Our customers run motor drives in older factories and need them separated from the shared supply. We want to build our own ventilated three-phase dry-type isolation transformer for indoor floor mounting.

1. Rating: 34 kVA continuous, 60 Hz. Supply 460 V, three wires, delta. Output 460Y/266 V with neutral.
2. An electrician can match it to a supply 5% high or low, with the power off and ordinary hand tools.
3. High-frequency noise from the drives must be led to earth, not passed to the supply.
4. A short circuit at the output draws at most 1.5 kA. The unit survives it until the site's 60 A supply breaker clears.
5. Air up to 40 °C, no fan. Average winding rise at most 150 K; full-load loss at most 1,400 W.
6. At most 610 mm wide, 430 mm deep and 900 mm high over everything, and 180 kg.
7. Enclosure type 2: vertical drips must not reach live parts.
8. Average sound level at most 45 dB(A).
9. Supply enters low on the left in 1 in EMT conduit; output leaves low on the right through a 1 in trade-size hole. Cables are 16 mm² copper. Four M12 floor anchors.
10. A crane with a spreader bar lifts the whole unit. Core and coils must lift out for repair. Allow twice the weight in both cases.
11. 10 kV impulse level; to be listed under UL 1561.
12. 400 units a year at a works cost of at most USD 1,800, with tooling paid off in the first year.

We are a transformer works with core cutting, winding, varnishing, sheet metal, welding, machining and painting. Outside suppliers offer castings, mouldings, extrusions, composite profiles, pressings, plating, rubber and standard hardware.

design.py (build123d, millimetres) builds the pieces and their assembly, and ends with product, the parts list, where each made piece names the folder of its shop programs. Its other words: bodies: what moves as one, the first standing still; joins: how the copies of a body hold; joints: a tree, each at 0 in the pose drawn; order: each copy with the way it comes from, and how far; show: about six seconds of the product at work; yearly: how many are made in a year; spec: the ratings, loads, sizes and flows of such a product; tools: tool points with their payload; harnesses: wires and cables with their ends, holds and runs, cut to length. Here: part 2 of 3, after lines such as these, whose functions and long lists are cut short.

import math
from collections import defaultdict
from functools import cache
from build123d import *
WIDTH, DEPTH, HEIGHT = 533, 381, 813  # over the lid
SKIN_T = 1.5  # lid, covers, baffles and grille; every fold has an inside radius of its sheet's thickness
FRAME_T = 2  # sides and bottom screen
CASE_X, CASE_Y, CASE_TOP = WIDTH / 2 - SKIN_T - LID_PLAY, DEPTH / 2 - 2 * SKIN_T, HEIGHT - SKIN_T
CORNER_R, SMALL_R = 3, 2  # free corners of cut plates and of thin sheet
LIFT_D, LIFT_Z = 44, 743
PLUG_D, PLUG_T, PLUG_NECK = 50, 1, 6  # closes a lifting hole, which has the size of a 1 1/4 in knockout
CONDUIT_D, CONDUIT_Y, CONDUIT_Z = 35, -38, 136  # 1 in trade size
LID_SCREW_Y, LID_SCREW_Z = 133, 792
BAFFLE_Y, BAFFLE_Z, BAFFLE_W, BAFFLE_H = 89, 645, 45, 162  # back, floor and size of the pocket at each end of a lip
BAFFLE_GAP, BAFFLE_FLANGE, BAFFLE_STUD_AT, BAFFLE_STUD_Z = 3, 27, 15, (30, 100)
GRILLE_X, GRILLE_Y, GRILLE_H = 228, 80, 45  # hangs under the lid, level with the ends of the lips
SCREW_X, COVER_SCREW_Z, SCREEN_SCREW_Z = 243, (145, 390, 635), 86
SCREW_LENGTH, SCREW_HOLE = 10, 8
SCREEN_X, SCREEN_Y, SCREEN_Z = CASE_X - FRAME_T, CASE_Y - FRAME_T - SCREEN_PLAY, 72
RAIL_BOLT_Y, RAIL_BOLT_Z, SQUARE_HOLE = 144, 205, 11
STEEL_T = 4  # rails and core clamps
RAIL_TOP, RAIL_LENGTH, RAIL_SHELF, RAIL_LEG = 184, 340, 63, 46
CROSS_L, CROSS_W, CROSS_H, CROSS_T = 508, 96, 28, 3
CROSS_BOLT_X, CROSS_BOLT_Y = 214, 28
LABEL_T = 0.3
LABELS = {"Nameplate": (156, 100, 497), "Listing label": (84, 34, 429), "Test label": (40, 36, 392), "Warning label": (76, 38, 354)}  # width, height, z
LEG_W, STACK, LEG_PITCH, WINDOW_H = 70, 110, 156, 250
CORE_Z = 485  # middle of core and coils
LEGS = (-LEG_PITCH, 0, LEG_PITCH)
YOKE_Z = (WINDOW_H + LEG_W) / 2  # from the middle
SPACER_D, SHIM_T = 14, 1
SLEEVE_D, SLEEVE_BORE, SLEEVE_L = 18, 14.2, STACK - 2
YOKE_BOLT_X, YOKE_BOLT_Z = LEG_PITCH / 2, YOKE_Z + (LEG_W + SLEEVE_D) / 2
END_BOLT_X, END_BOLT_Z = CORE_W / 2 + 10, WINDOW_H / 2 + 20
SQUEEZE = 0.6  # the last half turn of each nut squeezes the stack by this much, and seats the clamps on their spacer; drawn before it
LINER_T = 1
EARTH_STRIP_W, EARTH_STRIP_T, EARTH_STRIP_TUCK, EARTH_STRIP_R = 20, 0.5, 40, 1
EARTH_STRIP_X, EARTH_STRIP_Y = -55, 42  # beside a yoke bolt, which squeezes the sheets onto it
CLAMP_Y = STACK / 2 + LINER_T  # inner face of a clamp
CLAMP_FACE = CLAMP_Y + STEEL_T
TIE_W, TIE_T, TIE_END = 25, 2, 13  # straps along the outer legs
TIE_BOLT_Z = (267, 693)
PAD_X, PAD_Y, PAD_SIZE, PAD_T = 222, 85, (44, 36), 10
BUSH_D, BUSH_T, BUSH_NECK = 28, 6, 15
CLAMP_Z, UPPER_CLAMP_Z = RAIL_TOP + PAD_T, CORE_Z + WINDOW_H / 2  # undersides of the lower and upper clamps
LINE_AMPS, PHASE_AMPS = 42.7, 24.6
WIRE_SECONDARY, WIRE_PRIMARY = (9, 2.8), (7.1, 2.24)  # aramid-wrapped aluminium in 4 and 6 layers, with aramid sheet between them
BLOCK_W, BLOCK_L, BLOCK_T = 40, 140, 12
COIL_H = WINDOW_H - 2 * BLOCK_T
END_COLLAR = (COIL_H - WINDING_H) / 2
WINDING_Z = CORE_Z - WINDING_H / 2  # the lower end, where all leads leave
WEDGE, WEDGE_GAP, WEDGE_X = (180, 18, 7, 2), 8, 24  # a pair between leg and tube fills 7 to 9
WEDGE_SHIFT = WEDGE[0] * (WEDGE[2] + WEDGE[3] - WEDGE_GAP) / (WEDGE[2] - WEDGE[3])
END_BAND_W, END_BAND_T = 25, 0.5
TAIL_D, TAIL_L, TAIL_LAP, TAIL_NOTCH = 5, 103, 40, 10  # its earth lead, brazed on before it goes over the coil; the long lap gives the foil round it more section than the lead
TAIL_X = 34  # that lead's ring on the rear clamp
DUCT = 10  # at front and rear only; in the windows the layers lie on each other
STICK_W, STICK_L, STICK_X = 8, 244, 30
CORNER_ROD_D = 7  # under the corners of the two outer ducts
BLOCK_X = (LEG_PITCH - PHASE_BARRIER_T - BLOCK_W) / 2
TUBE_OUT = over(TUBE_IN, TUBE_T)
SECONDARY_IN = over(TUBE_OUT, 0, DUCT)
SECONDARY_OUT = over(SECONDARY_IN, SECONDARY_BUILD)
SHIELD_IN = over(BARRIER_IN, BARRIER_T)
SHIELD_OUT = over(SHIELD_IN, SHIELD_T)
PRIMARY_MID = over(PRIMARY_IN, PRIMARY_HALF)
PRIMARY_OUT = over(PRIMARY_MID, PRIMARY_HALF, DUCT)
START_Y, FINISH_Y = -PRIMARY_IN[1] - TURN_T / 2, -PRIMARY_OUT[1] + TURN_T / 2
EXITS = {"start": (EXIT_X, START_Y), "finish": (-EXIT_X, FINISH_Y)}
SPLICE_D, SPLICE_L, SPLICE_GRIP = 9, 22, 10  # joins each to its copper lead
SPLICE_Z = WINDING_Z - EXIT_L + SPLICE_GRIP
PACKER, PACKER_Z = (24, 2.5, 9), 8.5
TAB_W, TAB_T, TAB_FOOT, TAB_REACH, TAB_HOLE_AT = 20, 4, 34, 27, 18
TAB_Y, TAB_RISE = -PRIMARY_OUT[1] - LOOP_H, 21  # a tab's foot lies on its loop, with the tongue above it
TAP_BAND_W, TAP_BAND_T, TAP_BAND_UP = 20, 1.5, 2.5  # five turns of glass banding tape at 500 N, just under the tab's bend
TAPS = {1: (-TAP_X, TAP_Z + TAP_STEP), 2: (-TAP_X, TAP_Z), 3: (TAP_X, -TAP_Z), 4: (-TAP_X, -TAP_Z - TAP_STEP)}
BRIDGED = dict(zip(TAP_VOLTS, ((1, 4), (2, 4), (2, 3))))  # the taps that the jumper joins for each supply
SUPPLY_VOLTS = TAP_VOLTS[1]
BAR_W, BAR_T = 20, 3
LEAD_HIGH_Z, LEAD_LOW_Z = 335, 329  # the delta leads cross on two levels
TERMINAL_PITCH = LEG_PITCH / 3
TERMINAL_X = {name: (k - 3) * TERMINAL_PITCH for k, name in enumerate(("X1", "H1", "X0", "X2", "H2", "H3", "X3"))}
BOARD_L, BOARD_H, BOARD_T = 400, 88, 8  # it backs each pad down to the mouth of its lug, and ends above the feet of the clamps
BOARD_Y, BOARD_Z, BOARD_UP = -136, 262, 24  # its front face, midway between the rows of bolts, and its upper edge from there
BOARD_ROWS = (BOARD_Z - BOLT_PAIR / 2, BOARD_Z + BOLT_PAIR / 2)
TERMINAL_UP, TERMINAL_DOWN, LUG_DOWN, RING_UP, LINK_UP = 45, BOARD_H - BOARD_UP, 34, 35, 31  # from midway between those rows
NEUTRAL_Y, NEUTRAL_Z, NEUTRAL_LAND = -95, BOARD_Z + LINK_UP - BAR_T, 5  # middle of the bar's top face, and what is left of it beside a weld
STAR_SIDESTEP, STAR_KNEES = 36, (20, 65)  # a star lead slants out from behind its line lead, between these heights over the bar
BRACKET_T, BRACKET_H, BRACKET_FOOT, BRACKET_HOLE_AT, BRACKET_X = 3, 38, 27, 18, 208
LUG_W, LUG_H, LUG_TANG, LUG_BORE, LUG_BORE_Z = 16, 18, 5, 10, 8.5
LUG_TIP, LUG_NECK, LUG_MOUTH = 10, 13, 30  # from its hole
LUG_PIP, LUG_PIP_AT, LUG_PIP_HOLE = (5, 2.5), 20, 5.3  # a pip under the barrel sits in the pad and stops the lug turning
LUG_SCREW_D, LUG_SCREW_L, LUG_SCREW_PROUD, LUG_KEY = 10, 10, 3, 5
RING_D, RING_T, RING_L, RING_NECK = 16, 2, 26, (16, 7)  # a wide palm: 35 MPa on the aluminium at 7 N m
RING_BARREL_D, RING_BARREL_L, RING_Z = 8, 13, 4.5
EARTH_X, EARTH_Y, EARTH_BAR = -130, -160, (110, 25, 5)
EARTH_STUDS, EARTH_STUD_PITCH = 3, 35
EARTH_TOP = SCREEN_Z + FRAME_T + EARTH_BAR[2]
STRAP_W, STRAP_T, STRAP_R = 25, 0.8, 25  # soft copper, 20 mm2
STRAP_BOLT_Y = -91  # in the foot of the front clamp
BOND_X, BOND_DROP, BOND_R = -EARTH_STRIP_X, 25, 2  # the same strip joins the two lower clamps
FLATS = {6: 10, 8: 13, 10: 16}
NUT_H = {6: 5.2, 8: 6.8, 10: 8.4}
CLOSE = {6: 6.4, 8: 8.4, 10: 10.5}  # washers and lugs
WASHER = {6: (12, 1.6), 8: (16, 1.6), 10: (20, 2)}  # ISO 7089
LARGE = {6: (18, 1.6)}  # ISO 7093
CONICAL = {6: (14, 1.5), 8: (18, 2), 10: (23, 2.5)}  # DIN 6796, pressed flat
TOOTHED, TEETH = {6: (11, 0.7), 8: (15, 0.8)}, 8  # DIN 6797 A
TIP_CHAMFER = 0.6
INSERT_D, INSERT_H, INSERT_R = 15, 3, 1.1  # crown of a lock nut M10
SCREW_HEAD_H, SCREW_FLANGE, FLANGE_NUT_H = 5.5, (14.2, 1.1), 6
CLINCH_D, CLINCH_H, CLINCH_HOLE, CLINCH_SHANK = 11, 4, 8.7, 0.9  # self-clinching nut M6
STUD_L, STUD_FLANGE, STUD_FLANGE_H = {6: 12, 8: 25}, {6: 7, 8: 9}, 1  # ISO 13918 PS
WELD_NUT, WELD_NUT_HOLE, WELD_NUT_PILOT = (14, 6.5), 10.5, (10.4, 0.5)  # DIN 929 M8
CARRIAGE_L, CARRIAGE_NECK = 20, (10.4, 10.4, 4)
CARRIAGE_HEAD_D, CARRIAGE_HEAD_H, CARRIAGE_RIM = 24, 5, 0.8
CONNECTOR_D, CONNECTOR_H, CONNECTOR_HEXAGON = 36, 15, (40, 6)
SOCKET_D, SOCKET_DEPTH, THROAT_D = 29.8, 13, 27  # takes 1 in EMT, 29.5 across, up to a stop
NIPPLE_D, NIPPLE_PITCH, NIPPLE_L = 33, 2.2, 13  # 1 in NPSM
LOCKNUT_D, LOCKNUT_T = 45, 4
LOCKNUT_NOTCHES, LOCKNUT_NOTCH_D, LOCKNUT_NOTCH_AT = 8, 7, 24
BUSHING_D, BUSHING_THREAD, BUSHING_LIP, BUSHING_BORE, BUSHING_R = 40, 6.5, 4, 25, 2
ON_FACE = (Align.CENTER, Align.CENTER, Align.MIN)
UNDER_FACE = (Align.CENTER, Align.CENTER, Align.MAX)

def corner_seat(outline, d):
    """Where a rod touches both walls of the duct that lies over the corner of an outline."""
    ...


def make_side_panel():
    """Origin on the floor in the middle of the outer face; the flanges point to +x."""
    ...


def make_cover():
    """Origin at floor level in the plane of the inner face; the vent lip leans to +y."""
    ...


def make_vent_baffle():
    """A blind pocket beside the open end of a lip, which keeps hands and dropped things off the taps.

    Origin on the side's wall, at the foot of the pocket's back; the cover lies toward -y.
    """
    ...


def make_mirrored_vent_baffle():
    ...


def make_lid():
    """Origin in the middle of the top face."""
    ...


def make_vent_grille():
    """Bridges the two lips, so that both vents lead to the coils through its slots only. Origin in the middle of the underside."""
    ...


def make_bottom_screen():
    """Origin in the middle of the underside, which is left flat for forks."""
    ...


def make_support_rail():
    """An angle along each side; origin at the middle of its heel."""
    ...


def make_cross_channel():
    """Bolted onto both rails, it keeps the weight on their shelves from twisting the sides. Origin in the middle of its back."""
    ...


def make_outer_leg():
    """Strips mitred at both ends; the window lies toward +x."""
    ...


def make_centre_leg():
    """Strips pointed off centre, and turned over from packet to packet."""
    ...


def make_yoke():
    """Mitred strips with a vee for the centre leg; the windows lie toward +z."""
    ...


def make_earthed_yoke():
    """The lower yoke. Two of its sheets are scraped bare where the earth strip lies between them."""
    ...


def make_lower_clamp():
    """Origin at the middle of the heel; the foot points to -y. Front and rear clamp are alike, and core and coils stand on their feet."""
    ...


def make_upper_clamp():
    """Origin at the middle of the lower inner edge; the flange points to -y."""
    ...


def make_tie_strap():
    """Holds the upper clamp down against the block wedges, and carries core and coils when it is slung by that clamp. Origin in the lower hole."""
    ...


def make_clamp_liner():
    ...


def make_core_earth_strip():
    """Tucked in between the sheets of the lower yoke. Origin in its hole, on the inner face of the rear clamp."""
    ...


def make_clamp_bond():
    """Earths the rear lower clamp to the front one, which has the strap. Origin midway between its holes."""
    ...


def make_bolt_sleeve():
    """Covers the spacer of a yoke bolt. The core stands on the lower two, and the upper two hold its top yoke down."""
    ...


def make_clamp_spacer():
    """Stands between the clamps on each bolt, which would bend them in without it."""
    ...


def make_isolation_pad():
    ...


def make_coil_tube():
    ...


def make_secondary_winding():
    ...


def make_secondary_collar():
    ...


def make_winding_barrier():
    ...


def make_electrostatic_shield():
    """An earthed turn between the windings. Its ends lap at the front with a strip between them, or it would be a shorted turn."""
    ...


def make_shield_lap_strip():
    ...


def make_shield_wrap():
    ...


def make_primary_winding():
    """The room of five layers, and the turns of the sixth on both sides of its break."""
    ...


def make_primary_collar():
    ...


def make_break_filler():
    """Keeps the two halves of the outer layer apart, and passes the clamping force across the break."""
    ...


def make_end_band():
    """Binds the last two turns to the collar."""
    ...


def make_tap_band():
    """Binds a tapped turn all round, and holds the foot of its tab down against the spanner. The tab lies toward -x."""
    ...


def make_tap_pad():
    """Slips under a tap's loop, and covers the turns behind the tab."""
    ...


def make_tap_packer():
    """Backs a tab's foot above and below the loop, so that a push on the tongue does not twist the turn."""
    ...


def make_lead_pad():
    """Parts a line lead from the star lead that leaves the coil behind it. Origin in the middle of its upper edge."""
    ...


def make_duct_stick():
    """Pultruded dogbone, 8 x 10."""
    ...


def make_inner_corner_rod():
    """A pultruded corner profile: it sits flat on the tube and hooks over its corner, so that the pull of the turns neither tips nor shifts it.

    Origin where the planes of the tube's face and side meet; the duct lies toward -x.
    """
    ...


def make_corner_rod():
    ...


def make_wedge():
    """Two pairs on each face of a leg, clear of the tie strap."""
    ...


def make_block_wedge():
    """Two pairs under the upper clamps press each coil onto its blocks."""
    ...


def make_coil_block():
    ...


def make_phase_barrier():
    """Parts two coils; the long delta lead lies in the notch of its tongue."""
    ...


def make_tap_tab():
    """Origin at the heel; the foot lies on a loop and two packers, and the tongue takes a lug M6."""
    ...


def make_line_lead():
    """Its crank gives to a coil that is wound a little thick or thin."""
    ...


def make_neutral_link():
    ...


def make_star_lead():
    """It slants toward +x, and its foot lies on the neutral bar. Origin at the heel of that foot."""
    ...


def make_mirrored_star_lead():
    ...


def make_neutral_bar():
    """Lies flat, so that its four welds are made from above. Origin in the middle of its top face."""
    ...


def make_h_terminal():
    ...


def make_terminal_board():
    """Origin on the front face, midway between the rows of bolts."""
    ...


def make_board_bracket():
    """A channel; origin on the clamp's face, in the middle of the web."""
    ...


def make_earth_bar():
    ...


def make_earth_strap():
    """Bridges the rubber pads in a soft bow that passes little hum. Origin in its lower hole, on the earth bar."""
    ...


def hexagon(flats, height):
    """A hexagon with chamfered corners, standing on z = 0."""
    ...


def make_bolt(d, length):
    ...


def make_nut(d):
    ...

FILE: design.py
@cache
def make_lock_nut(d=10):
    with BuildPart() as nut:
        Cylinder(INSERT_D / 2, NUT_H[d] + INSERT_H, align=ON_FACE)
        fillet(nut.edges().sort_by(Axis.Z)[-1], INSERT_R)
        add(hexagon(FLATS[d], NUT_H[d]))
        Hole(d / 2)
    return nut.part


@cache
def make_washer(d, outside, thickness):
    with BuildPart() as washer:
        Cylinder(outside / 2, thickness, align=ON_FACE)
        Hole(CLOSE[d] / 2)
    return washer.part


@cache
def make_shim(d=8):
    with BuildPart() as shim:
        Cylinder(SPACER_D / 2, SHIM_T, align=ON_FACE)
        Hole(d / 2)
    return shim.part


@cache
def make_clinch_nut(d=6):
    with BuildPart() as nut:
        Cylinder(CLINCH_D / 2, CLINCH_H, align=ON_FACE)
        Cylinder(CLINCH_HOLE / 2, CLINCH_SHANK, align=UNDER_FACE)
        Hole(d / 2)
    return nut.part


@cache
def make_toothed_lock_washer(d):
    outside, thickness = TOOTHED[d]
    with BuildPart() as washer:
        with BuildSketch():
            Circle(outside / 2)
            with PolarLocations(outside / 2, TEETH):
                Rectangle(outside / 4, outside / 8, mode=Mode.SUBTRACT)
            Circle(CLOSE[d] / 2, mode=Mode.SUBTRACT)
        extrude(amount=thickness)
    return washer.part


@cache
def make_panel_screw(d=6):
    """Teeth under its flange lock it and bite through the powder, which earths the panel."""
    with BuildPart() as screw:
        Cylinder(d / 2, SCREW_LENGTH, align=UNDER_FACE)
        chamfer(screw.edges().sort_by(Axis.Z)[0], TIP_CHAMFER)
        Cylinder(SCREW_FLANGE[0] / 2, SCREW_FLANGE[1], align=ON_FACE)  # drawn smooth
        add(hexagon(FLATS[d], SCREW_HEAD_H))
    return screw.part


@cache
def make_flange_nut(d=6):
    """Toothed under its flange like the panel screw."""
    with BuildPart() as nut:
        Cylinder(SCREW_FLANGE[0] / 2, SCREW_FLANGE[1], align=ON_FACE)  # drawn smooth
        add(hexagon(FLATS[d], FLANGE_NUT_H))
        Hole(d / 2)
    return nut.part


@cache
def make_carriage_bolt(d=10):
    """DIN 603."""
    crown, rim = (0, CARRIAGE_HEAD_H), (CARRIAGE_HEAD_D / 2, CARRIAGE_RIM)
    with BuildPart() as bolt:
        Cylinder(d / 2, CARRIAGE_L, align=UNDER_FACE)
        chamfer(bolt.edges().sort_by(Axis.Z)[0], TIP_CHAMFER)
        with BuildSketch(Plane.XZ):
            with BuildLine():
                Polyline(crown, (0, 0), (rim[0], 0), rim)
                TangentArc(crown, rim, tangent=(1, 0))
            make_face()
        revolve(axis=Axis.Z)
        Box(*CARRIAGE_NECK, align=UNDER_FACE)
    return bolt.part


@cache
def make_weld_stud(d):
    """Its flange is welded onto the sheet at z = 0, and nothing shows on the far side."""
    with BuildPart() as stud:
        Cylinder(d / 2, STUD_L[d], align=ON_FACE)
        chamfer(stud.edges().sort_by(Axis.Z)[-1], TIP_CHAMFER)
        Cylinder(STUD_FLANGE[d] / 2, STUD_FLANGE_H, align=ON_FACE)
    return stud.part


@cache
def make_weld_nut(d=8):
    with BuildPart() as nut:
        add(hexagon(*WELD_NUT))
        Cylinder(WELD_NUT_PILOT[0] / 2, WELD_NUT_PILOT[1], align=UNDER_FACE)
        Hole(d / 2)
    return nut.part


@cache
def make_lead_splice():
    """Insulated Al/Cu splice as crimped: the strip enters at z = 0, and the copper lead leaves toward -z."""
    with BuildPart() as splice:
        Cylinder(SPLICE_D / 2, SPLICE_L, align=UNDER_FACE)
        chamfer(splice.edges().filter_by(GeomType.CIRCLE), TIP_CHAMFER)
        Box(*WIRE_PRIMARY, SPLICE_GRIP, align=UNDER_FACE, mode=Mode.SUBTRACT)
    return splice.part


@cache
def make_cable_lug():
    """Turn-prevent set-screw lug M8 for 6 to 50 mm2; the cable enters from -y."""
    with BuildPart() as lug:
        with BuildSketch(Plane.YZ):
            Polygon((-LUG_MOUTH, 0), (LUG_TIP, 0), (LUG_TIP, LUG_TANG), (-LUG_NECK, LUG_TANG), (-LUG_NECK, LUG_H), (-LUG_MOUTH, LUG_H), align=None)
        extrude(amount=LUG_W / 2, both=True)
        Hole(CLOSE[8] / 2)
        with Locations((0, -LUG_PIP_AT)):
            Cylinder(LUG_PIP[0] / 2, LUG_PIP[1], align=UNDER_FACE)
        with BuildSketch(Plane.XZ.offset(LUG_NECK)), Locations((0, LUG_BORE_Z)):
            Circle(LUG_BORE / 2)
        extrude(amount=LUG_MOUTH - LUG_NECK, mode=Mode.SUBTRACT)
        top = Plane((0, -(LUG_NECK + LUG_MOUTH) / 2, LUG_H + LUG_SCREW_PROUD))
        with BuildSketch(top):  # set screw, with a socket for a hexagon key
            Circle(LUG_SCREW_D / 2)
        extrude(amount=-LUG_SCREW_L)
        with BuildSketch(top):
            RegularPolygon(LUG_KEY / 2, 6, major_radius=False)
        extrude(amount=-LUG_KEY, mode=Mode.SUBTRACT)
    return lug.part


@cache
def make_ring_lug():
    """Crimp lug M6; the cable leaves toward +x."""
    with BuildPart() as lug:
        Cylinder(RING_D / 2, RING_T, align=ON_FACE)
        Box(*RING_NECK, RING_T, align=(Align.MIN, Align.CENTER, Align.MIN))
        Hole(CLOSE[6] / 2)
        with BuildSketch(Plane.YZ.offset(RING_L)):
            with Locations((0, RING_Z)):
                Circle(RING_BARREL_D / 2)
        extrude(amount=-RING_BARREL_L)
    return lug.part


@cache
def make_isolation_bush():
    with BuildPart() as bush:
        Cylinder(BUSH_D / 2, BUSH_T, align=ON_FACE)
        Cylinder(BUSH_NECK / 2, STEEL_T, align=UNDER_FACE)
        Hole(CLOSE[10] / 2)
    return bush.part


@cache
def make_conduit_connector():
    """Its shoulder bears on z = 0."""
    with BuildPart() as connector:  # body, gripping ring and gland nut as one
        Cylinder(CONNECTOR_D / 2, CONNECTOR_H, align=ON_FACE)
        add(hexagon(*CONNECTOR_HEXAGON))
        Cylinder(NIPPLE_D / 2, NIPPLE_L, align=UNDER_FACE)
        with Locations((0, 0, CONNECTOR_H)):
            CounterBoreHole(THROAT_D / 2, SOCKET_D / 2, SOCKET_DEPTH)
        chamfer(connector.faces().sort_by(Axis.Z)[-1].edges(), TIP_CHAMFER)
    return connector.part


@cache
def make_conduit_locknut():
    with BuildPart() as nut:
        with BuildSketch():
            Circle(LOCKNUT_D / 2)
            with PolarLocations(LOCKNUT_NOTCH_AT, LOCKNUT_NOTCHES):
                Circle(LOCKNUT_NOTCH_D / 2, mode=Mode.SUBTRACT)
            Circle(NIPPLE_D / 2, mode=Mode.SUBTRACT)
        extrude(amount=LOCKNUT_T)
    return nut.part


@cache
def make_conduit_bushing():
    """Its rounded lip keeps the supply cables off the connector's edge, which it meets at z = 0."""
    with BuildPart() as bushing:
        Cylinder(BUSHING_D / 2, BUSHING_THREAD, align=UNDER_FACE)
        Hole(NIPPLE_D / 2)
        Cylinder(BUSHING_D / 2, BUSHING_LIP, align=ON_FACE)
        Hole(BUSHING_BORE / 2)
        fillet(bushing.faces().sort_by(Axis.Z)[-1].edges(), BUSHING_R)
    return bushing.part


@cache
def make_lifting_hole_plug():
    """Snap-in knockout seal; its sprung tongues are drawn as a plain ring."""
    with BuildPart() as plug:
        Cylinder(PLUG_D / 2, PLUG_T, align=ON_FACE)
        Cylinder(LIFT_D / 2, PLUG_NECK, align=UNDER_FACE)
        Cylinder(LIFT_D / 2 - PLUG_T, PLUG_NECK, align=UNDER_FACE, mode=Mode.SUBTRACT)
    return plug.part


@cache
def make_label(name):
    with BuildPart() as label:
        with BuildSketch(Plane.XZ):
            RectangleRounded(*LABELS[name][:2], SMALL_R)
        extrude(amount=LABEL_T)
    return label.part


# ================================================================ the copies, in the order of assembly
UP, DOWN, FRONT, REAR, LEFT, RIGHT = (Vector(v) for v in ((0, 0, 1), (0, 0, -1), (0, -1, 0), (0, 1, 0), (-1, 0, 0), (1, 0, 0)))
TURNED = {-1: (0, 0, 0), 1: (0, 0, 180)}  # a left or front copy, and its twin
FLIPPED = {-1: (0, 0, 0), 1: (0, 180, 0)}  # a copy, and its twin upside down
TIES = [(x, s) for x in (-LEG_PITCH, LEG_PITCH) for s in (-1, 1)]
places, joins, order = defaultdict(list), [], []


def put(steps, piece, place, way=None, travel=30, then=(), in_place=None, **joined):
    """Places the next copy of a piece, with its step and its joins, and returns its name. then: further moves on its way out."""
    places[piece].append(place)
    copy = f"{piece}-{len(places[piece])}"
    steps.append({"put": [copy]})
    if in_place:
        steps[-1]["in_place"] = in_place
    elif then:
        steps[-1]["path"] = [list(move) for move in (way * travel, *then)]
    elif way:
        steps[-1].update({"from": list(way), "travel": travel})
    joins.extend([copy, other, kind] for kind, others in joined.items() for other in others)
    return copy


def put_group(steps, name, built, way, travel):
    """Fits what was built aside."""
    steps += [{"group": name, "steps": built}, {"put": [f"@{name}"], "from": list(way), "travel": travel}]


def facing(at, way):
    """A place at a point, with its z along the way."""
    return Plane(at, x_dir=(0, 1, 0) if way.X else (1, 0, 0), z_dir=way).location


def tighten(steps, d, at, way, then=(), earth=False):
    """Conical washer and nut on the face at a point; an earth joint takes a toothed washer."""
    washer, sizes = ("Toothed lock washer", TOOTHED) if earth else ("Conical washer", CONICAL)
    put(steps, f"{washer} M{d}", facing(at, way), way, 2 * d + 2, then)
    return put(steps, f"Nut M{d}", facing(Vector(at) + way * sizes[d][1], way), way, 2 * d + 2, then)


def bolt_up(steps, d, length, at, way, grip, then=(), head_then=(), large=False, earth=False):
    """Washer and bolt go in from the face that looks along the way; the nut goes on behind the grip."""
    washer, sizes = ("Large washer", LARGE) if large else ("Washer", WASHER)
    put(steps, f"{washer} M{d}", facing(at, way), way, 10, head_then)
    bolt = put(steps, f"Bolt M{d}x{length}", facing(Vector(at) + way * sizes[d][1], way), way, length + 2, head_then)
    return bolt, tighten(steps, d, Vector(at) - way * grip, -way, then, earth)


def lock_strap(steps, at, way, fastener):
    """Washer, toothed washer and a nut or bolt hold the end of the strap that lies on the face at a point."""
    seat = Vector(at) + way * STRAP_T
    for piece, height in (("Washer M8", WASHER[8][1]), ("Toothed lock washer M8", TOOTHED[8][1]), (fastener, 0)):
        put(steps, piece, facing(seat, way), way, 40, [FRONT * 130])
        seat += way * height


def bolt_to_board(steps, x):
    """Two bolts hold a terminal; their heads bear on the laminate through large washers."""
    under_bracket = (LEFT * math.copysign(TERMINAL_PITCH / 2, x), DOWN * 40, LEFT * 460)
    for z in BOARD_ROWS:
        bolt_up(steps, 6, 25, (x, BOARD_Y + BOARD_T, z), REAR, BOARD_T + BAR_T, head_then=under_bracket, large=True)


def wind_coil(x):
    """Returns the steps, the tube, the star lead, the shield, the primary and the lower and upper collars of one coil."""
    steps, middle = [], Pos(x, 0, CORE_Z)

    def wind_ends(piece, width, on):
        return [put(steps, piece, middle * Pos(0, 0, s * (COIL_H - width) / 2), in_place="wound", glue=[on]) for s in (-1, 1)]

    def lay_sticks(outline, on, row):
        across, out = corner_seat(outline, CORNER_ROD_D)
        seats = [("Duct stick", u, outline[1] + DUCT / 2) for u in row] + [("Corner rod", u, out) for u in (-across, across)]
        return [put(steps, piece, middle * Pos(u, s * v), UP, STICK_L, glue=[on]) for s in (-1, 1) for piece, u, v in seats]

    tube = put(steps, "Coil tube", middle)
    corners = [Plane((u * TUBE_OUT[0], v * TUBE_OUT[1], 0), RIGHT * u, UP * u * v) for v in (-1, 1) for u in (-1, 1)]
    rods = [put(steps, "Inner corner rod", middle * corner.location, corner.y_dir, glue=[tube]) for corner in corners]
    secondary = put(steps, "Secondary winding", middle, in_place="wound", glue=[tube, *rods])
    star_lead, sidestep = ("Mirrored star lead", -STAR_SIDESTEP) if x > 0 else ("Star lead", STAR_SIDESTEP)
    star = put(steps, star_lead, Pos(x + sidestep, BAR_T - SECONDARY_IN[1], NEUTRAL_Z), DOWN, weld=[secondary])  # TIG, before winding; listed after it
    line = put(steps, "Line lead", Pos(x, BOARD_Y, BOARD_Z), FRONT, weld=[secondary])  # TIG
    wind_ends("Secondary collar", END_COLLAR, secondary)
    put(steps, "Lead pad", middle * Pos(0, LINER_T - SECONDARY_OUT[1], -COIL_H / 2), REAR, 10, [RIGHT * 100], glue=[line])
    barrier = put(steps, "Winding barrier", middle, in_place="wound", glue=[secondary, *lay_sticks(SECONDARY_OUT, secondary, (-STICK_X, STICK_X))])
    shield = put(steps, "Electrostatic shield", middle, UP, STICK_L, glue=[barrier])
    put(steps, "Shield lap strip", middle * Pos(0, -SHIELD_OUT[1]), UP, STICK_L, glue=[shield])
    wrap = put(steps, "Shield wrap", middle, in_place="wound", glue=[shield])
    primary = put(steps, "Primary winding", middle, in_place="wound", glue=[wrap])
    # Each tab is cold pressure welded as its turn is wound, and so stays half hard; listed after the winding
    tabs = [put(steps, "Tap tab", middle * Pos(u, TAB_Y, v + TAB_RISE), FRONT, weld=[primary]) for u, v in TAPS.values()]
    lay_sticks(PRIMARY_MID, primary, (-STICK_X, 0, STICK_X))  # in place of the winder's spacers
    put(steps, "Break filler", middle, in_place="wound", glue=[primary])
    for (u, v), tab in zip(TAPS.values(), tabs):
        outward = RIGHT if u > 0 else LEFT
        pad = put(steps, "Tap pad", middle * Pos(u, -PRIMARY_OUT[1], v), DOWN, 20, [outward * 80], glue=[primary])
        for s in (-1, 1):
            put(steps, "Tap packer", middle * Pos(u, TAB_Y, v + s * PACKER_Z), outward, 80, glue=[pad, tab])
    for (u, v), tab in zip(TAPS.values(), tabs):
        put(steps, "Tap band", middle * Location((0, 0, v + TAP_BAND_UP), FLIPPED[1 if u > 0 else -1]), in_place="wound", glue=[primary, tab])
    collars = wind_ends("Primary collar", END_COLLAR, primary)
    wind_ends("End band", END_BAND_W, primary)
    return steps, tube, star, shield, primary, collars


def earth_shield(steps, shield, x):
    """Bolts the ring of a shield's lead to the rear clamp, and returns the two ends of that lead, and the nut."""
    seat = Vector(x + TAIL_X, CLAMP_FACE, BOARD_ROWS[1])
    palm = Plane(seat, UP, REAR)
    bolt = put(steps, "Bolt M6x16", facing(seat + FRONT * STEEL_T, FRONT), FRONT, 18)
    ring = put(steps, "Ring lug M6", palm.location, REAR)
    put(steps, "Toothed lock washer M6", facing(seat + REAR * RING_T, REAR), REAR)
    nut = put(steps, "Nut M6", facing(seat + REAR * (RING_T + TOOTHED[6][1]), REAR), REAR)
    return {"foil": {"on": shield, "by": "lead", "at": [x, SHIELD_IN[1] - TAIL_D / 2, WINDING_Z], "out": list(DOWN)},
            "clamp": {"on": bolt, "drawn": ring, "by": "ring M6", "at": list(palm.from_local_coords((RING_L, 0, RING_Z))), "out": list(UP)}}, nut


def line_yoke(steps, yoke, end):
    """Returns the front and rear liner of the lower (-1) or upper (1) yoke."""
    return [put(steps, "Clamp liner", Location((0, s * STACK / 2, CORE_Z + end * YOKE_Z), TURNED[s]), UP * end, 110, glue=[yoke]) for s in (-1, 1)]


def bolt_clamps(steps, end):
    """End bolts, yoke bolts and strap bolts of the lower (-1) or upper (1) clamps."""
    for s in (-1, 1):
        beside, behind = Vector(s * END_BOLT_X, 0, CORE_Z + end * END_BOLT_Z), Vector(s * YOKE_BOLT_X, 0, CORE_Z + end * YOKE_BOLT_Z)
        put(steps, "Clamp spacer", facing(beside + REAR * CLAMP_Y, FRONT), RIGHT * s, 60)
        sleeved = []
        spacer = put(sleeved, "Clamp spacer", facing(behind + REAR * CLAMP_Y, FRONT))
        put(sleeved, "Bolt sleeve", facing(behind + REAR * SLEEVE_L / 2, FRONT), FRONT, 120, glue=[spacer])
        put_group(steps, f"sleeved {spacer.lower()}", sleeved, UP * end, 110)  # held against the yoke while its bolt is tightened
        for middle, way in ((beside, RIGHT * s), (behind, UP * end)):
            put(steps, "Shim", facing(middle + FRONT * (CLAMP_Y - SQUEEZE), REAR), way, 110)
            bolt_up(steps, 8, 140, middle + FRONT * CLAMP_FACE, FRONT, 2 * CLAMP_FACE)
    for x, s in TIES:
        if end < 0:
            put(steps, "Tie strap", Location((x, s * CLAMP_FACE, TIE_BOLT_Z[0]), TURNED[s]), REAR * s)
        bolt_up(steps, 8, 20, (x, s * (CLAMP_FACE + TIE_T), TIE_BOLT_Z[end > 0]), REAR * s, TIE_T + STEEL_T, earth=True)


def baffle_studs(end):
    """The places of the studs for the front (-1) or rear (1) baffle, on a side panel."""
    return [facing((FRAME_T, end * (BAFFLE_Y - BAFFLE_STUD_AT), BAFFLE_Z + z), RIGHT) for z in BAFFLE_STUD_Z]


def clinch_side(place):
    """Returns the steps that give a side panel its studs for the baffles and its nuts for lid and covers."""
    steps = []
    side = put(steps, "Side panel", place)
    for seat in (*baffle_studs(-1), *baffle_studs(1)):
        put(steps, "Baffle stud", place * seat, (place * seat).z_axis.direction, 45, weld=[side])  # short-cycle stud weld, before powder
    seats = [facing((FRAME_T, y, LID_SCREW_Z), RIGHT) for y in (-LID_SCREW_Y, LID_SCREW_Y)]
    seats += [facing((CASE_X - SCREW_X, f * (CASE_Y - FRAME_T), z), FRONT * f) for f in (-1, 1) for z in COVER_SCREW_Z]
    for seat in seats:
        put(steps, "Clinch nut", place * seat, (place * seat).z_axis.direction, 45, press=[side])
    return steps


active = []
lower_yoke = put(active, "Earthed yoke", Pos(0, 0, CORE_Z - YOKE_Z))
legs = [put(active, "Outer leg" if x else "Centre leg", Location((x, 0, CORE_Z), FLIPPED[1 if x > 0 else -1]), UP, 90, glue=[lower_yoke]) for x in LEGS]
front_liner, rear_liner = line_yoke(active, lower_yoke, -1)
put(active, "Core earth strip", Pos(EARTH_STRIP_X, CLAMP_Y, BOARD_Z), DOWN, 50)  # the core's one path to earth
nutted = []
lower_clamps = [put(nutted, "Lower clamp", Pos(0, -CLAMP_Y, CLAMP_Z))]
put(nutted, "Weld nut M8", Pos(EARTH_X, STRAP_BOLT_Y, CLAMP_Z + STEEL_T), UP, 10, [FRONT * 40], weld=lower_clamps)  # projection weld, before paint and varnish
put_group(active, "front clamp", nutted, FRONT, 50)
joins.append([lower_clamps[0], front_liner, "glue"])
lower_clamps.append(put(active, "Lower clamp", Location((0, CLAMP_Y, CLAMP_Z), TURNED[1]), REAR, glue=[rear_liner]))
bolt_clamps(active, -1)
bolt_up(active, 6, 16, (EARTH_STRIP_X, CLAMP_Y - EARTH_STRIP_T, BOARD_Z), FRONT, EARTH_STRIP_T + STEEL_T, earth=True)
put(active, "Clamp bond", Pos(BOND_X, 0, BOARD_Z), DOWN, 110)
for s in (-1, 1):
    bolt_up(active, 6, 16, (BOND_X, s * (CLAMP_Y - STRAP_T), BOARD_Z), FRONT * s, STRAP_T + STEEL_T, head_then=(RIGHT * 30, DOWN * 90), earth=True)

# Coils, blocks, wedges and the upper yoke
primaries, stars, lower_blocks, upper_collars, shield_ends = [], [], [], [], {}
for phase, x, leg in zip("ABC", LEGS, legs):
    lower_blocks += [put(active, "Coil block", Pos(x + s * BLOCK_X, 0, CORE_Z - (COIL_H + BLOCK_T) / 2), UP, 330, glue=lower_clamps) for s in (-1, 1)]
    coil, tube, star, shield, primary, collars = wind_coil(x)
    put_group(active, f"coil {phase}", coil, UP, 500)
    joins += [[collars[0], block, "glue"] for block in lower_blocks[-2:]]
    for s in (-1, 1):
        for u in (-WEDGE_X, WEDGE_X):  # the first wedge stands on the lower clamp, and the second is driven down behind it with a drift
            seat = Vector(x + u, s * STACK / 2, CORE_Z + (WEDGE[0] - WINDOW_H) / 2)
            standing = put(active, "Wedge", Plane(seat, UP, REAR * s).location, UP, 340, glue=[leg])
            put(active, "Wedge", Plane(seat + (0, s * WEDGE_GAP, WEDGE_SHIFT), DOWN, FRONT * s).location, UP, 340, glue=[standing, tube])
    shield_ends[phase], last_shield_nut = earth_shield(active, shield, x)
    upper_collars.append(collars[1])
    stars.append(star)
    primaries.append(primary)
braces = {}
for side, x, k in (("left", -LEG_PITCH / 2, 1), ("right", LEG_PITCH / 2, 3)):
    barrier = put(active, "Phase barrier", Pos(x, 0, CORE_Z), UP, 410, glue=lower_blocks[k : k + 2])
    braces[side] = {"by": "tape", "on": barrier, "at": [x, START_Y, LEAD_LOW_Z], "along": list(RIGHT)}  # glass tape
upper_yoke = put(active, "Yoke", Location((0, 0, CORE_Z + YOKE_Z), FLIPPED[1]), UP, 110, glue=legs)  # laced in strip by strip; put as one
for s, liner in zip((-1, 1), line_yoke(active, upper_yoke, 1)):
    put(active, "Upper clamp", Location((0, s * CLAMP_Y, UPPER_CLAMP_Z), TURNED[s]), UP, 110, glue=[liner])
bolt_clamps(active, 1)
for x, collar in zip(LEGS, upper_collars):  # driven tight last, so that a high coil cannot hold the mitres open
    for s in (-1, 1):
        seat = Vector(x + s * BLOCK_X, 0, CORE_Z + COIL_H / 2)
        lying = put(active, "Block wedge", Plane(seat, REAR, UP).location, REAR, 220, glue=[collar])  # it is held still, and shields the collar
        put(active, "Block wedge", Plane(seat + UP * BLOCK_T, FRONT, DOWN).location, REAR, 220, glue=[lying])

# Star point: TIG welded from the front, 80 under the coils, while board and delta leads are still off
neutral_bar = put(active, "Neutral bar", Pos(0, NEUTRAL_Y, NEUTRAL_Z), DOWN, 5, [LEFT * 400], weld=stars)
put(active, "Neutral link", Pos(TERMINAL_X["X0"], BOARD_Y, BOARD_Z), FRONT, 60, weld=[neutral_bar])

# The board is passed in behind the four X pads, and its wide holes take them where they hang
put(active, "Terminal board", Pos(0, BOARD_Y, BOARD_Z), REAR, 10, [LEFT * 460])
for s in (-1, 1):
    x, over_board = s * (BRACKET_X - BRACKET_HOLE_AT), (UP * 50, FRONT * 90)
    put(active, "Board bracket", Location((s * BRACKET_X, -CLAMP_FACE, BOARD_Z), FLIPPED[-s]), RIGHT * s, 80)
    for z in BOARD_ROWS:
        bolt_up(active, 6, 20, (x, -CLAMP_FACE - BRACKET_T, z), FRONT, BRACKET_T + STEEL_T, head_then=over_board)
        bolt_up(active, 6, 25, (x, BOARD_Y, z), FRONT, BOARD_T + BRACKET_T, over_board)
h_terminals = {}
for name, x in TERMINAL_X.items():
    if name.startswith("H"):
        h_terminals[name] = put(active, "H terminal", Pos(x, BOARD_Y, BOARD_Z), FRONT)
    bolt_to_board(active, x)

# Delta leads: spliced to the ends of the primaries, and bolted by their lugs to both faces of the H terminals
splice_ends, delta_lugs = {}, {}
for phase, x, primary in zip("ABC", LEGS, primaries):
    for end, (u, y) in EXITS.items():
        splice = put(active, "Lead splice", Pos(x + u, y, SPLICE_Z), DOWN, 15, [FRONT * 70], crimp=[primary])  # crimped on the bench; listed here
        splice_ends[phase, end] = {"on": primary, "drawn": splice, "by": "ferrule", "at": [x + u, y, SPLICE_Z - SPLICE_L], "out": list(DOWN)}
for name in h_terminals:
    eye = Vector(TERMINAL_X[name], BOARD_Y - BAR_T / 2, BOARD_Z + RING_UP)
    seats = {face: Plane(eye + way * BAR_T / 2, UP, way) for face, way in (("rear", REAR), ("front", FRONT))}
    rings = {face: put(active, "Ring lug M6", seat.location, UP, 25, [FRONT * 40]) for face, seat in seats.items()}
    bolt, last_delta_nut = bolt_up(active, 6, 20, eye + REAR * (BAR_T / 2 + RING_T), REAR, BAR_T + 2 * RING_T)
    for face, seat in seats.items():
        delta_lugs[name, face] = {"on": bolt, "drawn": rings[face], "by": "ring M6", "at": list(seat.from_local_coords((RING_L, 0, RING_Z))), "out": list(UP)}

# The active part is dipped and baked now, with its contact faces masked. Then come the cable lugs.
terminal_bolts = []
for x in TERMINAL_X.values():
    put(active, "Cable lug", facing((x, BOARD_Y - BAR_T, BOARD_Z - LUG_DOWN), FRONT), FRONT)
    terminal_bolts.append(bolt_up(active, 8, 25, (x, BOARD_Y, BOARD_Z - LUG_DOWN), REAR, BAR_T + LUG_TANG, head_then=(REAR * 6, LEFT * 460))[0])

jumper_ends = defaultdict(dict)
for phase, x in zip("ABC", LEGS):
    for tap in BRIDGED[SUPPLY_VOLTS]:
        u, v = TAPS[tap]
        tongue = Vector(x + u, TAB_Y - TAB_HOLE_AT, CORE_Z + v + TAB_RISE)
        ring = put(active, "Ring lug M6", Pos(tongue), FRONT)
        bolt, last_tap_nut = bolt_up(active, 6, 16, tongue + DOWN * TAB_T, DOWN, TAB_T + RING_T, large=True)
        jumper_ends[phase][f"tap{tap}"] = {"on": bolt, "drawn": ring, "by": "ring M6", "at": list(tongue + (RING_L, 0, RING_Z)), "out": list(RIGHT)}

# Frame and earth bar
screen = put(order, "Bottom screen", Pos(0, 0, SCREEN_Z))
case_studs = {s: put(order, "Earth stud", Pos(EARTH_X + s * EARTH_STUD_PITCH, EARTH_Y, SCREEN_Z + FRAME_T), UP, 50, weld=[screen]) for s in (-1, 0, 1)}  # short-cycle stud welds
for s in (-1, 1):
    for f in (-1, 1):
        put(order, "Clinch nut", facing((s * SCREW_X, f * (SCREEN_Y - FRAME_T), SCREEN_SCREW_Z), FRONT * f), FRONT * f, 10, [UP * 40], press=[screen])  # clinched
put(order, "Earth bar", Pos(EARTH_X, EARTH_Y, SCREEN_Z + FRAME_T), UP, 50)
for s in (-1, 1):
    seat = Vector(EARTH_X + s * EARTH_STUD_PITCH, EARTH_Y, EARTH_TOP)
    put(order, "Cable lug", Location(seat, TURNED[1]), UP, 50)
    tighten(order, 8, seat + UP * LUG_TANG, UP)
    terminal_bolts.append(case_studs[s])
base = []
put(base, "Cross channel", Pos(0, 0, RAIL_TOP))
for s in (-1, 1):
    put(base, "Support rail", Location((s * (CASE_X - FRAME_T), 0, RAIL_TOP - STEEL_T), TURNED[s]), DOWN, 60)
    for y in (-CROSS_BOLT_Y, CROSS_BOLT_Y):  # drawn tight once both sides stand
        bolt_up(base, 8, 20, (s * CROSS_BOLT_X, y, RAIL_TOP - STEEL_T), DOWN, STEEL_T + CROSS_T, [UP * 30])
for name, s in (("left side", -1), ("right side", 1)):
    put_group(order, name, clinch_side(Location((s * CASE_X, 0, 0), TURNED[s])), RIGHT * s, 60)
    for f in (-1, 1):
        put(order, "Panel screw", facing((s * SCREW_X, f * CASE_Y, SCREEN_SCREW_Z), REAR * f), REAR * f, 15)
    if s < 0:
        put_group(order, "rails", base, RIGHT, 60)
    for y in (-RAIL_BOLT_Y, RAIL_BOLT_Y):
        put(order, "Carriage bolt", facing((s * CASE_X, y, RAIL_BOLT_Z), RIGHT * s), RIGHT * s)
        tighten(order, 10, (s * (CASE_X - FRAME_T - STEEL_T), y, RAIL_BOLT_Z), LEFT * s, (LEFT * s * 60, UP * 640))
put(order, "Earth strap", Pos(EARTH_X, EARTH_Y, EARTH_TOP), UP, 40, [FRONT * 150])
lock_strap(order, (EARTH_X, EARTH_Y, EARTH_TOP), UP, "Nut M8")

# The active part is lowered onto its pads; rubber bushes keep the bolts off the clamps
PADS = [(s * PAD_X, f * PAD_Y) for s in (-1, 1) for f in (-1, 1)]
for x, y in PADS:
    put(order, "Isolation pad", Pos(x, y, RAIL_TOP), UP)
put_group(order, "core and coils", active, UP, 640)
for x, y in PADS:
    seat = CLAMP_Z + STEEL_T
    past_flange = (REAR * math.copysign(75, y), LEFT * math.copysign(20, x), REAR * math.copysign(55, y))
    put(order, "Isolation bush", Pos(x, y, seat), UP, 25, past_flange)
    put(order, "Washer M10", Pos(x, y, seat + BUSH_T), UP, 25, past_flange)
    put(order, "Washer M10", facing((x, y, RAIL_TOP - STEEL_T), DOWN), DOWN, 50, past_flange)
    put(order, "Bolt M10x45", facing((x, y, RAIL_TOP - STEEL_T - WASHER[10][1]), DOWN), DOWN, 50, past_flange)
    put(order, "Lock nut M10", Pos(x, y, seat + BUSH_T + WASHER[10][1]), UP, 25, past_flange)
lock_strap(order, (EARTH_X, STRAP_BOLT_Y, CLAMP_Z), DOWN, "Bolt M8x20")
put(order, "Conduit connector", facing((-CASE_X, CONDUIT_Y, CONDUIT_Z), LEFT), LEFT)
put(order, "Conduit locknut", facing((FRAME_T - CASE_X, CONDUIT_Y, CONDUIT_Z), RIGHT), RIGHT, 50, (UP * 10, FRONT * 200))
put(order, "Conduit bushing", facing((NIPPLE_L - CASE_X, CONDUIT_Y, CONDUIT_Z), RIGHT), RIGHT, 45, (UP * 10, FRONT * 200))

# The vent baffles overhang the coils: they go in after them, and come off before core and coils are lifted out
for s in (-1, 1):
    side = Location((s * CASE_X, 0, 0), TURNED[s])
    for piece, end in (("Vent baffle", -1), ("Mirrored vent baffle", 1)):
        put(order, piece, side * Pos(FRAME_T, end * BAFFLE_Y, BAFFLE_Z), LEFT * s, 15, [UP * 180])
        for seat in baffle_studs(end):
            put(order, "Flange nut M6", side * seat * Pos(0, 0, SKIN_T), LEFT * s, 70, [FRONT * s * end * 150])

# Covers, lid and labels: for each panel its copies, the way it comes off, and its screws
panels = {}
for name, f in (("front cover", -1), ("rear cover", 1)):
    cover = put(order, "Cover", Location((0, f * CASE_Y, 0), TURNED[f]), REAR * f, 110)
    heads = [facing((s * SCREW_X, f * (CASE_Y + SKIN_T), z), REAR * f) for s in (-1, 1) for z in COVER_SCREW_Z]
    panels[name] = ([cover], REAR * f, {put(order, "Panel screw", head, REAR * f, 15): head for head in heads})
roof = []
lid = put(roof, "Lid", Pos(0, 0, HEIGHT))
grille = put(roof, "Vent grille", Pos(0, 0, CASE_TOP - GRILLE_H), DOWN, 60, weld=[lid])  # three spot welds a flange, with a flat electrode outside, before powder
put_group(order, "lid and grille", roof, UP, 80)
heads = [facing((s * WIDTH / 2, y, LID_SCREW_Z), RIGHT * s) for s in (-1, 1) for y in (-LID_SCREW_Y, LID_SCREW_Y)]
panels["lid"] = ([lid, grille], UP, {put(order, "Panel screw", head, head.z_axis.direction, 15): head for head in heads})

for name, (_, _, z) in LABELS.items():
    panels["front cover"][0].append(put(order, name, Pos(0, -CASE_Y - SKIN_T, z), FRONT, 10, glue=["Cover-1"]))

for k, s in ((1, -1), (2, 1)):  # snapped in after the last lift, and pried out for the next
    put(order, "Lifting hole plug", facing((s * CASE_X, 0, LIFT_Z), RIGHT * s), RIGHT * s, press=[f"Side panel-{k}"])

# ================================================================ what opens for service
UNSCREWED = 360 * (SCREW_LENGTH + 2)
COVER_OFF, LID_OFF = 420, 200
bodies, joints, unscrew, take_off = {"case": []}, [], {}, {}
for name, (copies, way, screws) in panels.items():
    travel = LID_OFF if way.Z else COVER_OFF
    away = UNSCREWED if way.Z else UNSCREWED + 360 * travel
    unscrew[name] = {f"{name} screw {k + 1}": UNSCREWED for k in range(len(screws))}
    take_off[name] = {**dict.fromkeys(unscrew[name], away), name: travel}
    for joint, (screw, head) in zip(unscrew[name], screws.items()):
        bodies[joint] = [screw]
        joints.append({"name": joint, "type": "screw", "on": "case", "moves": joint, "at": list(head.position), "axis": list(head.z_axis.direction),
                       "pitch": 1, "range": [0, away], "comes_out": True})
    bodies[name] = copies
    joints.append({"name": name, "type": "slide", "on": "case", "moves": name, "at": [0, way.Y * CASE_Y, HEIGHT if way.Z else COVER_SCREW_Z[1]], "axis": list(way),
                   "range": [0, travel], "comes_out": True, "holds_by": "hand", "after": dict.fromkeys(unscrew[name], away)})

# ================================================================ wiring
# Supply: 460 V, three phases, 42.7 A, by the conduit connector to the lugs of H1, H2, H3 and the earth bar.
# Protection: none inside; the installer's 60 A breaker ahead of the unit clears overloads and faults, and is locked off for service.
# Output: 460Y/266 V, 42.7 A, from the lugs of X0 to X3 and the earth bar, by the hole in the right side. The installer brings both cables
# and the fitting for that hole.
# Earth: core strip and shield leads land on the rear lower clamp, and the copper bond joins that to the front one; the tie straps
# bond the upper clamps. Each joint has a bare seat and a toothed washer. The strap bridges the rubber pads to the earth bar.
# That bar sits on studs welded to the bottom screen, and the panel screws bond sides, covers and lid to it.
# At 460 V each primary carries 24.6 A: H terminal, delta lead, winding, tap 2, jumper, tap 4, winding, delta lead, next H terminal.
DELTA = {"A": ("H1", "H3"), "B": ("H2", "H1"), "C": ("H3", "H2")}  # start and finish of each primary, wound against its secondary's hand: X lags H by 30 degrees
# For each lead: the face of the terminal that its lug lies on, the heights at which it is bent under the coil and over the terminal,
# its free length, and what it passes between those bends
LEAD_WAYS = {
    "A start": ("front", LEAD_HIGH_Z, LEAD_HIGH_Z, 64),
    "A finish": ("rear", LEAD_LOW_Z, LEAD_HIGH_Z + 4, 114,  # the long lead that closes the delta runs behind the others, braced by both phase barriers
                 [TERMINAL_X["H1"], START_Y, LEAD_LOW_Z], "left", LEG_PITCH, "right", 64, [TERMINAL_X["H3"] + 10, START_Y, LEAD_LOW_Z]),
    "B start": ("rear", LEAD_HIGH_Z, LEAD_HIGH_Z, 56),
    "B finish": ("rear", LEAD_HIGH_Z, LEAD_HIGH_Z, 97),
    "C start": ("front", LEAD_HIGH_Z, LEAD_HIGH_Z, 100, [TERMINAL_X["H3"] + 22, START_Y - 12, LEAD_HIGH_Z]),
    "C finish": ("front", LEAD_HIGH_Z, LEAD_HIGH_Z, 109, [TERMINAL_X["H3"] + 12, BOARD_Y - 18, LEAD_HIGH_Z]),
}
JUMPER_L = 175  # it spans each of the three pairs of taps
SLACK_X, SLACK_Z = 48, 88  # on taps 2 and 3 its slack is bent up to here, clear of the side panel
harnesses = []
for phase, x in zip("ABC", LEGS):
    for end, net in zip(EXITS, DELTA[phase]):
        face, first_z, last_z, length, *way = LEAD_WAYS[f"{phase} {end}"]
        coil, pad = splice_ends[phase, end], delta_lugs[net, face]
        harnesses.append({
            "name": f"Delta lead {phase} {end}", "after": last_delta_nut,
            "ends": {"coil": coil, "pad": pad},
            "holds": braces if "left" in way else {},
            "runs": [{"via": ["coil", length, [*coil["at"][:2], first_z], *way, [*pad["at"][:2], last_z], "pad"], "dressed": True}],
            "wires": [[net, "coil.1", "pad.1", "10 mm2 white PTFE", PHASE_AMPS]]})
    upper, lower = jumper_ends[phase]
    slack = [[x + SLACK_X, TAB_Y - TAB_HOLE_AT, CORE_Z + SLACK_Z]] if lower == "tap3" else []
    harnesses.append({
        "name": f"Tap jumper {phase}", "after": last_tap_nut,
        "ends": jumper_ends[phase],
        "runs": [[upper, JUMPER_L, *slack, lower]],
        "wires": [[f"Tap {phase}", f"{upper}.1", f"{lower}.1", "10 mm2 black PTFE", PHASE_AMPS]]})
    harnesses.append({
        "name": f"Shield lead {phase}", "after": last_shield_nut,
        "ends": shield_ends[phase],
        "runs": [["foil", TAIL_L, "clamp"]],
        "wires": [["PE", "foil.1", "clamp.1", "10 mm2 green-yellow PTFE"]]})

if __name__ == "__main__":
    assembly = Compound(children=[
        *[p * make_side_panel() for p in places["Side panel"]],  # Side panel
        *[p * make_cover() for p in places["Cover"]],  # Cover
        *[p * make_vent_baffle() for p in places["Vent baffle"]],  # Vent baffle
        *[p * make_mirrored_vent_baffle() for p in places["Mirrored vent baffle"]],  # Mirrored vent baffle
        *[p * make_lid() for p in places["Lid"]],  # Lid
        *[p * make_vent_grille() for p in places["Vent grille"]],  # Vent grille
        *[p * make_bottom_screen() for p in places["Bottom screen"]],  # Bottom screen
        *[p * make_support_rail() for p in places["Support rail"]],  # Support rail
        *[p * make_cross_channel() for p in places["Cross channel"]],  # Cross channel
        *[p * make_outer_leg() for p in places["Outer leg"]],  # Outer leg
        *[p * make_centre_leg() for p in places["Centre leg"]],  # Centre leg
        *[p * make_yoke() for p in places["Yoke"]],  # Yoke
        *[p * make_earthed_yoke() for p in places["Earthed yoke"]],  # Earthed yoke
        *[p * make_lower_clamp() for p in places["Lower clamp"]],  # Lower clamp
        *[p * make_upper_clamp() for p in places["Upper clamp"]],  # Upper clamp
        *[p * make_tie_strap() for p in places["Tie strap"]],  # Tie strap
        *[p * make_clamp_liner() for p in places["Clamp liner"]],  # Clamp liner
        *[p * make_core_earth_strip() for p in places["Core earth strip"]],  # Core earth strip
        *[p * make_bolt_sleeve() for p in places["Bolt sleeve"]],  # Bolt sleeve
        *[p * make_clamp_spacer() for p in places["Clamp spacer"]],  # Clamp spacer
        *[p * make_clamp_bond() for p in places["Clamp bond"]],  # Clamp bond
        *[p * make_isolation_pad() for p in places["Isolation pad"]],  # Isolation pad
        *[p * make_coil_tube() for p in places["Coil tube"]],  # Coil tube
        *[p * make_secondary_winding() for p in places["Secondary winding"]],  # Secondary winding
        *[p * make_secondary_collar() for p in places["Secondary collar"]],  # Secondary collar
        *[p * make_winding_barrier() for p in places["Winding barrier"]],  # Winding barrier
        *[p * make_electrostatic_shield() for p in places["Electrostatic shield"]],  # Electrostatic shield
        *[p * make_shield_lap_strip() for p in places["Shield lap strip"]],  # Shield lap strip
        *[p * make_shield_wrap() for p in places["Shield wrap"]],  # Shield wrap
        *[p * make_primary_winding() for p in places["Primary winding"]],  # Primary winding
        *[p * make_primary_collar() for p in places["Primary collar"]],  # Primary collar
        *[p * make_break_filler() for p in places["Break filler"]],  # Break filler
        *[p * make_end_band() for p in places["End band"]],  # End band
        *[p * make_tap_band() for p in places["Tap band"]],  # Tap band
        *[p * make_tap_pad() for p in places["Tap pad"]],  # Tap pad
        *[p * make_tap_packer() for p in places["Tap packer"]],  # Tap packer
        *[p * make_lead_pad() for p in places["Lead pad"]],  # Lead pad
        *[p * make_duct_stick() for p in places["Duct stick"]],  # Duct stick
        *[p * make_inner_corner_rod() for p in places["Inner corner rod"]],  # Inner corner rod
        *[p * make_corner_rod() for p in places["Corner rod"]],  # Corner rod
        *[p * make_wedge() for p in places["Wedge"]],  # Wedge
        *[p * make_coil_block() for p in places["Coil block"]],  # Coil block
        *[p * make_block_wedge() for p in places["Block wedge"]],  # Block wedge
        *[p * make_phase_barrier() for p in places["Phase barrier"]],  # Phase barrier
        *[p * make_tap_tab() for p in places["Tap tab"]],  # Tap tab
        *[p * make_line_lead() for p in places["Line lead"]],  # Line lead
        *[p * make_star_lead() for p in places["Star lead"]],  # Star lead
        *[p * make_mirrored_star_lead() for p in places["Mirrored star lead"]],  # Mirrored star lead
        *[p * make_neutral_bar() for p in places["Neutral bar"]],  # Neutral bar
        *[p * make_neutral_link() for p in places["Neutral link"]],  # Neutral link
        *[p * make_h_terminal() for p in places["H terminal"]],  # H terminal
        *[p * make_terminal_board() for p in places["Terminal board"]],  # Terminal board
        *[p * make_board_bracket() for p in places["Board bracket"]],  # Board bracket
        *[p * make_earth_bar() for p in places["Earth bar"]],  # Earth bar
        *[p * make_earth_strap() for p in places["Earth strap"]],  # Earth strap
        *[p * make_weld_stud(8) for p in places["Earth stud"]],  # Earth stud
        *[p * make_weld_stud(6) for p in places["Baffle stud"]],  # Baffle stud
        *[p * make_weld_nut() for p in places["Weld nut M8"]],  # Weld nut M8
        *[p * make_cable_lug() for p in places["Cable lug"]],  # Cable lug
        *[p * make_ring_lug() for p in places["Ring lug M6"]],  # Ring lug M6
        *[p * make_lead_splice() for p in places["Lead splice"]],  # Lead splice
        *[p * make_isolation_bush() for p in places["Isolation bush"]],  # Isolation bush
        *[p * make_conduit_connector() for p in places["Conduit connector"]],  # Conduit connector
        *[p * make_conduit_locknut() for p in places["Conduit locknut"]],  # Conduit locknut
        *[p * make_conduit_bushing() for p in places["Conduit bushing"]],  # Conduit bushing
        *[p * make_lifting_hole_plug() for p in places["Lifting hole plug"]],  # Lifting hole plug
        *[p * make_label("Nameplate") for p in places["Nameplate"]],  # Nameplate
        *[p * make_label("Listing label") for p in places["Listing label"]],  # Listing label
        *[p * make_label("Test label") for p in places["Test label"]],  # Test label
        *[p * make_label("Warning label") for p in places["Warning label"]],  # Warning label
        *[p * make_panel_screw() for p in places["Panel screw"]],  # Panel screw
        *[p * make_clinch_nut() for p in places["Clinch nut"]],  # Clinch nut
        *[p * make_carriage_bolt() for p in places["Carriage bolt"]],  # Carriage bolt
        *[p * make_bolt(6, 16) for p in places["Bolt M6x16"]],  # Bolt M6x16
        *[p * make_bolt(6, 20) for p in places["Bolt M6x20"]],  # Bolt M6x20
        *[p * make_bolt(6, 25) for p in places["Bolt M6x25"]],  # Bolt M6x25
        *[p * make_bolt(8, 20) for p in places["Bolt M8x20"]],  # Bolt M8x20
        *[p * make_bolt(8, 25) for p in places["Bolt M8x25"]],  # Bolt M8x25
        *[p * make_bolt(8, 140) for p in places["Bolt M8x140"]],  # Bolt M8x140
        *[p * make_bolt(10, 45) for p in places["Bolt M10x45"]],  # Bolt M10x45
        *[p * make_washer(6, *WASHER[6]) for p in places["Washer M6"]],  # Washer M6
        *[p * make_washer(8, *WASHER[8]) for p in places["Washer M8"]],  # Washer M8
        *[p * make_washer(10, *WASHER[10]) for p in places["Washer M10"]],  # Washer M10
        *[p * make_washer(6, *LARGE[6]) for p in places["Large washer M6"]],  # Large washer M6
        *[p * make_shim() for p in places["Shim"]],  # Shim
        *[p * make_washer(6, *CONICAL[6]) for p in places["Conical washer M6"]],  # Conical washer M6
        *[p * make_washer(8, *CONICAL[8]) for p in places["Conical washer M8"]],  # Conical washer M8
        *[p * make_washer(10, *CONICAL[10]) for p in places["Conical washer M10"]],  # Conical washer M10
        *[p * make_toothed_lock_washer(6) for p in places["Toothed lock washer M6"]],  # Toothed lock washer M6
        *[p * make_toothed_lock_washer(8) for p in places["Toothed lock washer M8"]],  # Toothed lock washer M8
        *[p * make_nut(6) for p in places["Nut M6"]],  # Nut M6
        *[p * make_nut(8) for p in places["Nut M8"]],  # Nut M8
        *[p * make_nut(10) for p in places["Nut M10"]],  # Nut M10
        *[p * make_flange_nut() for p in places["Flange nut M6"]],  # Flange nut M6
        *[p * make_lock_nut() for p in places["Lock nut M10"]],  # Lock nut M10
    ])

GREY, BLACK, RED = "#8d979c paint", "#23211f paint", "#a5302a plastic"
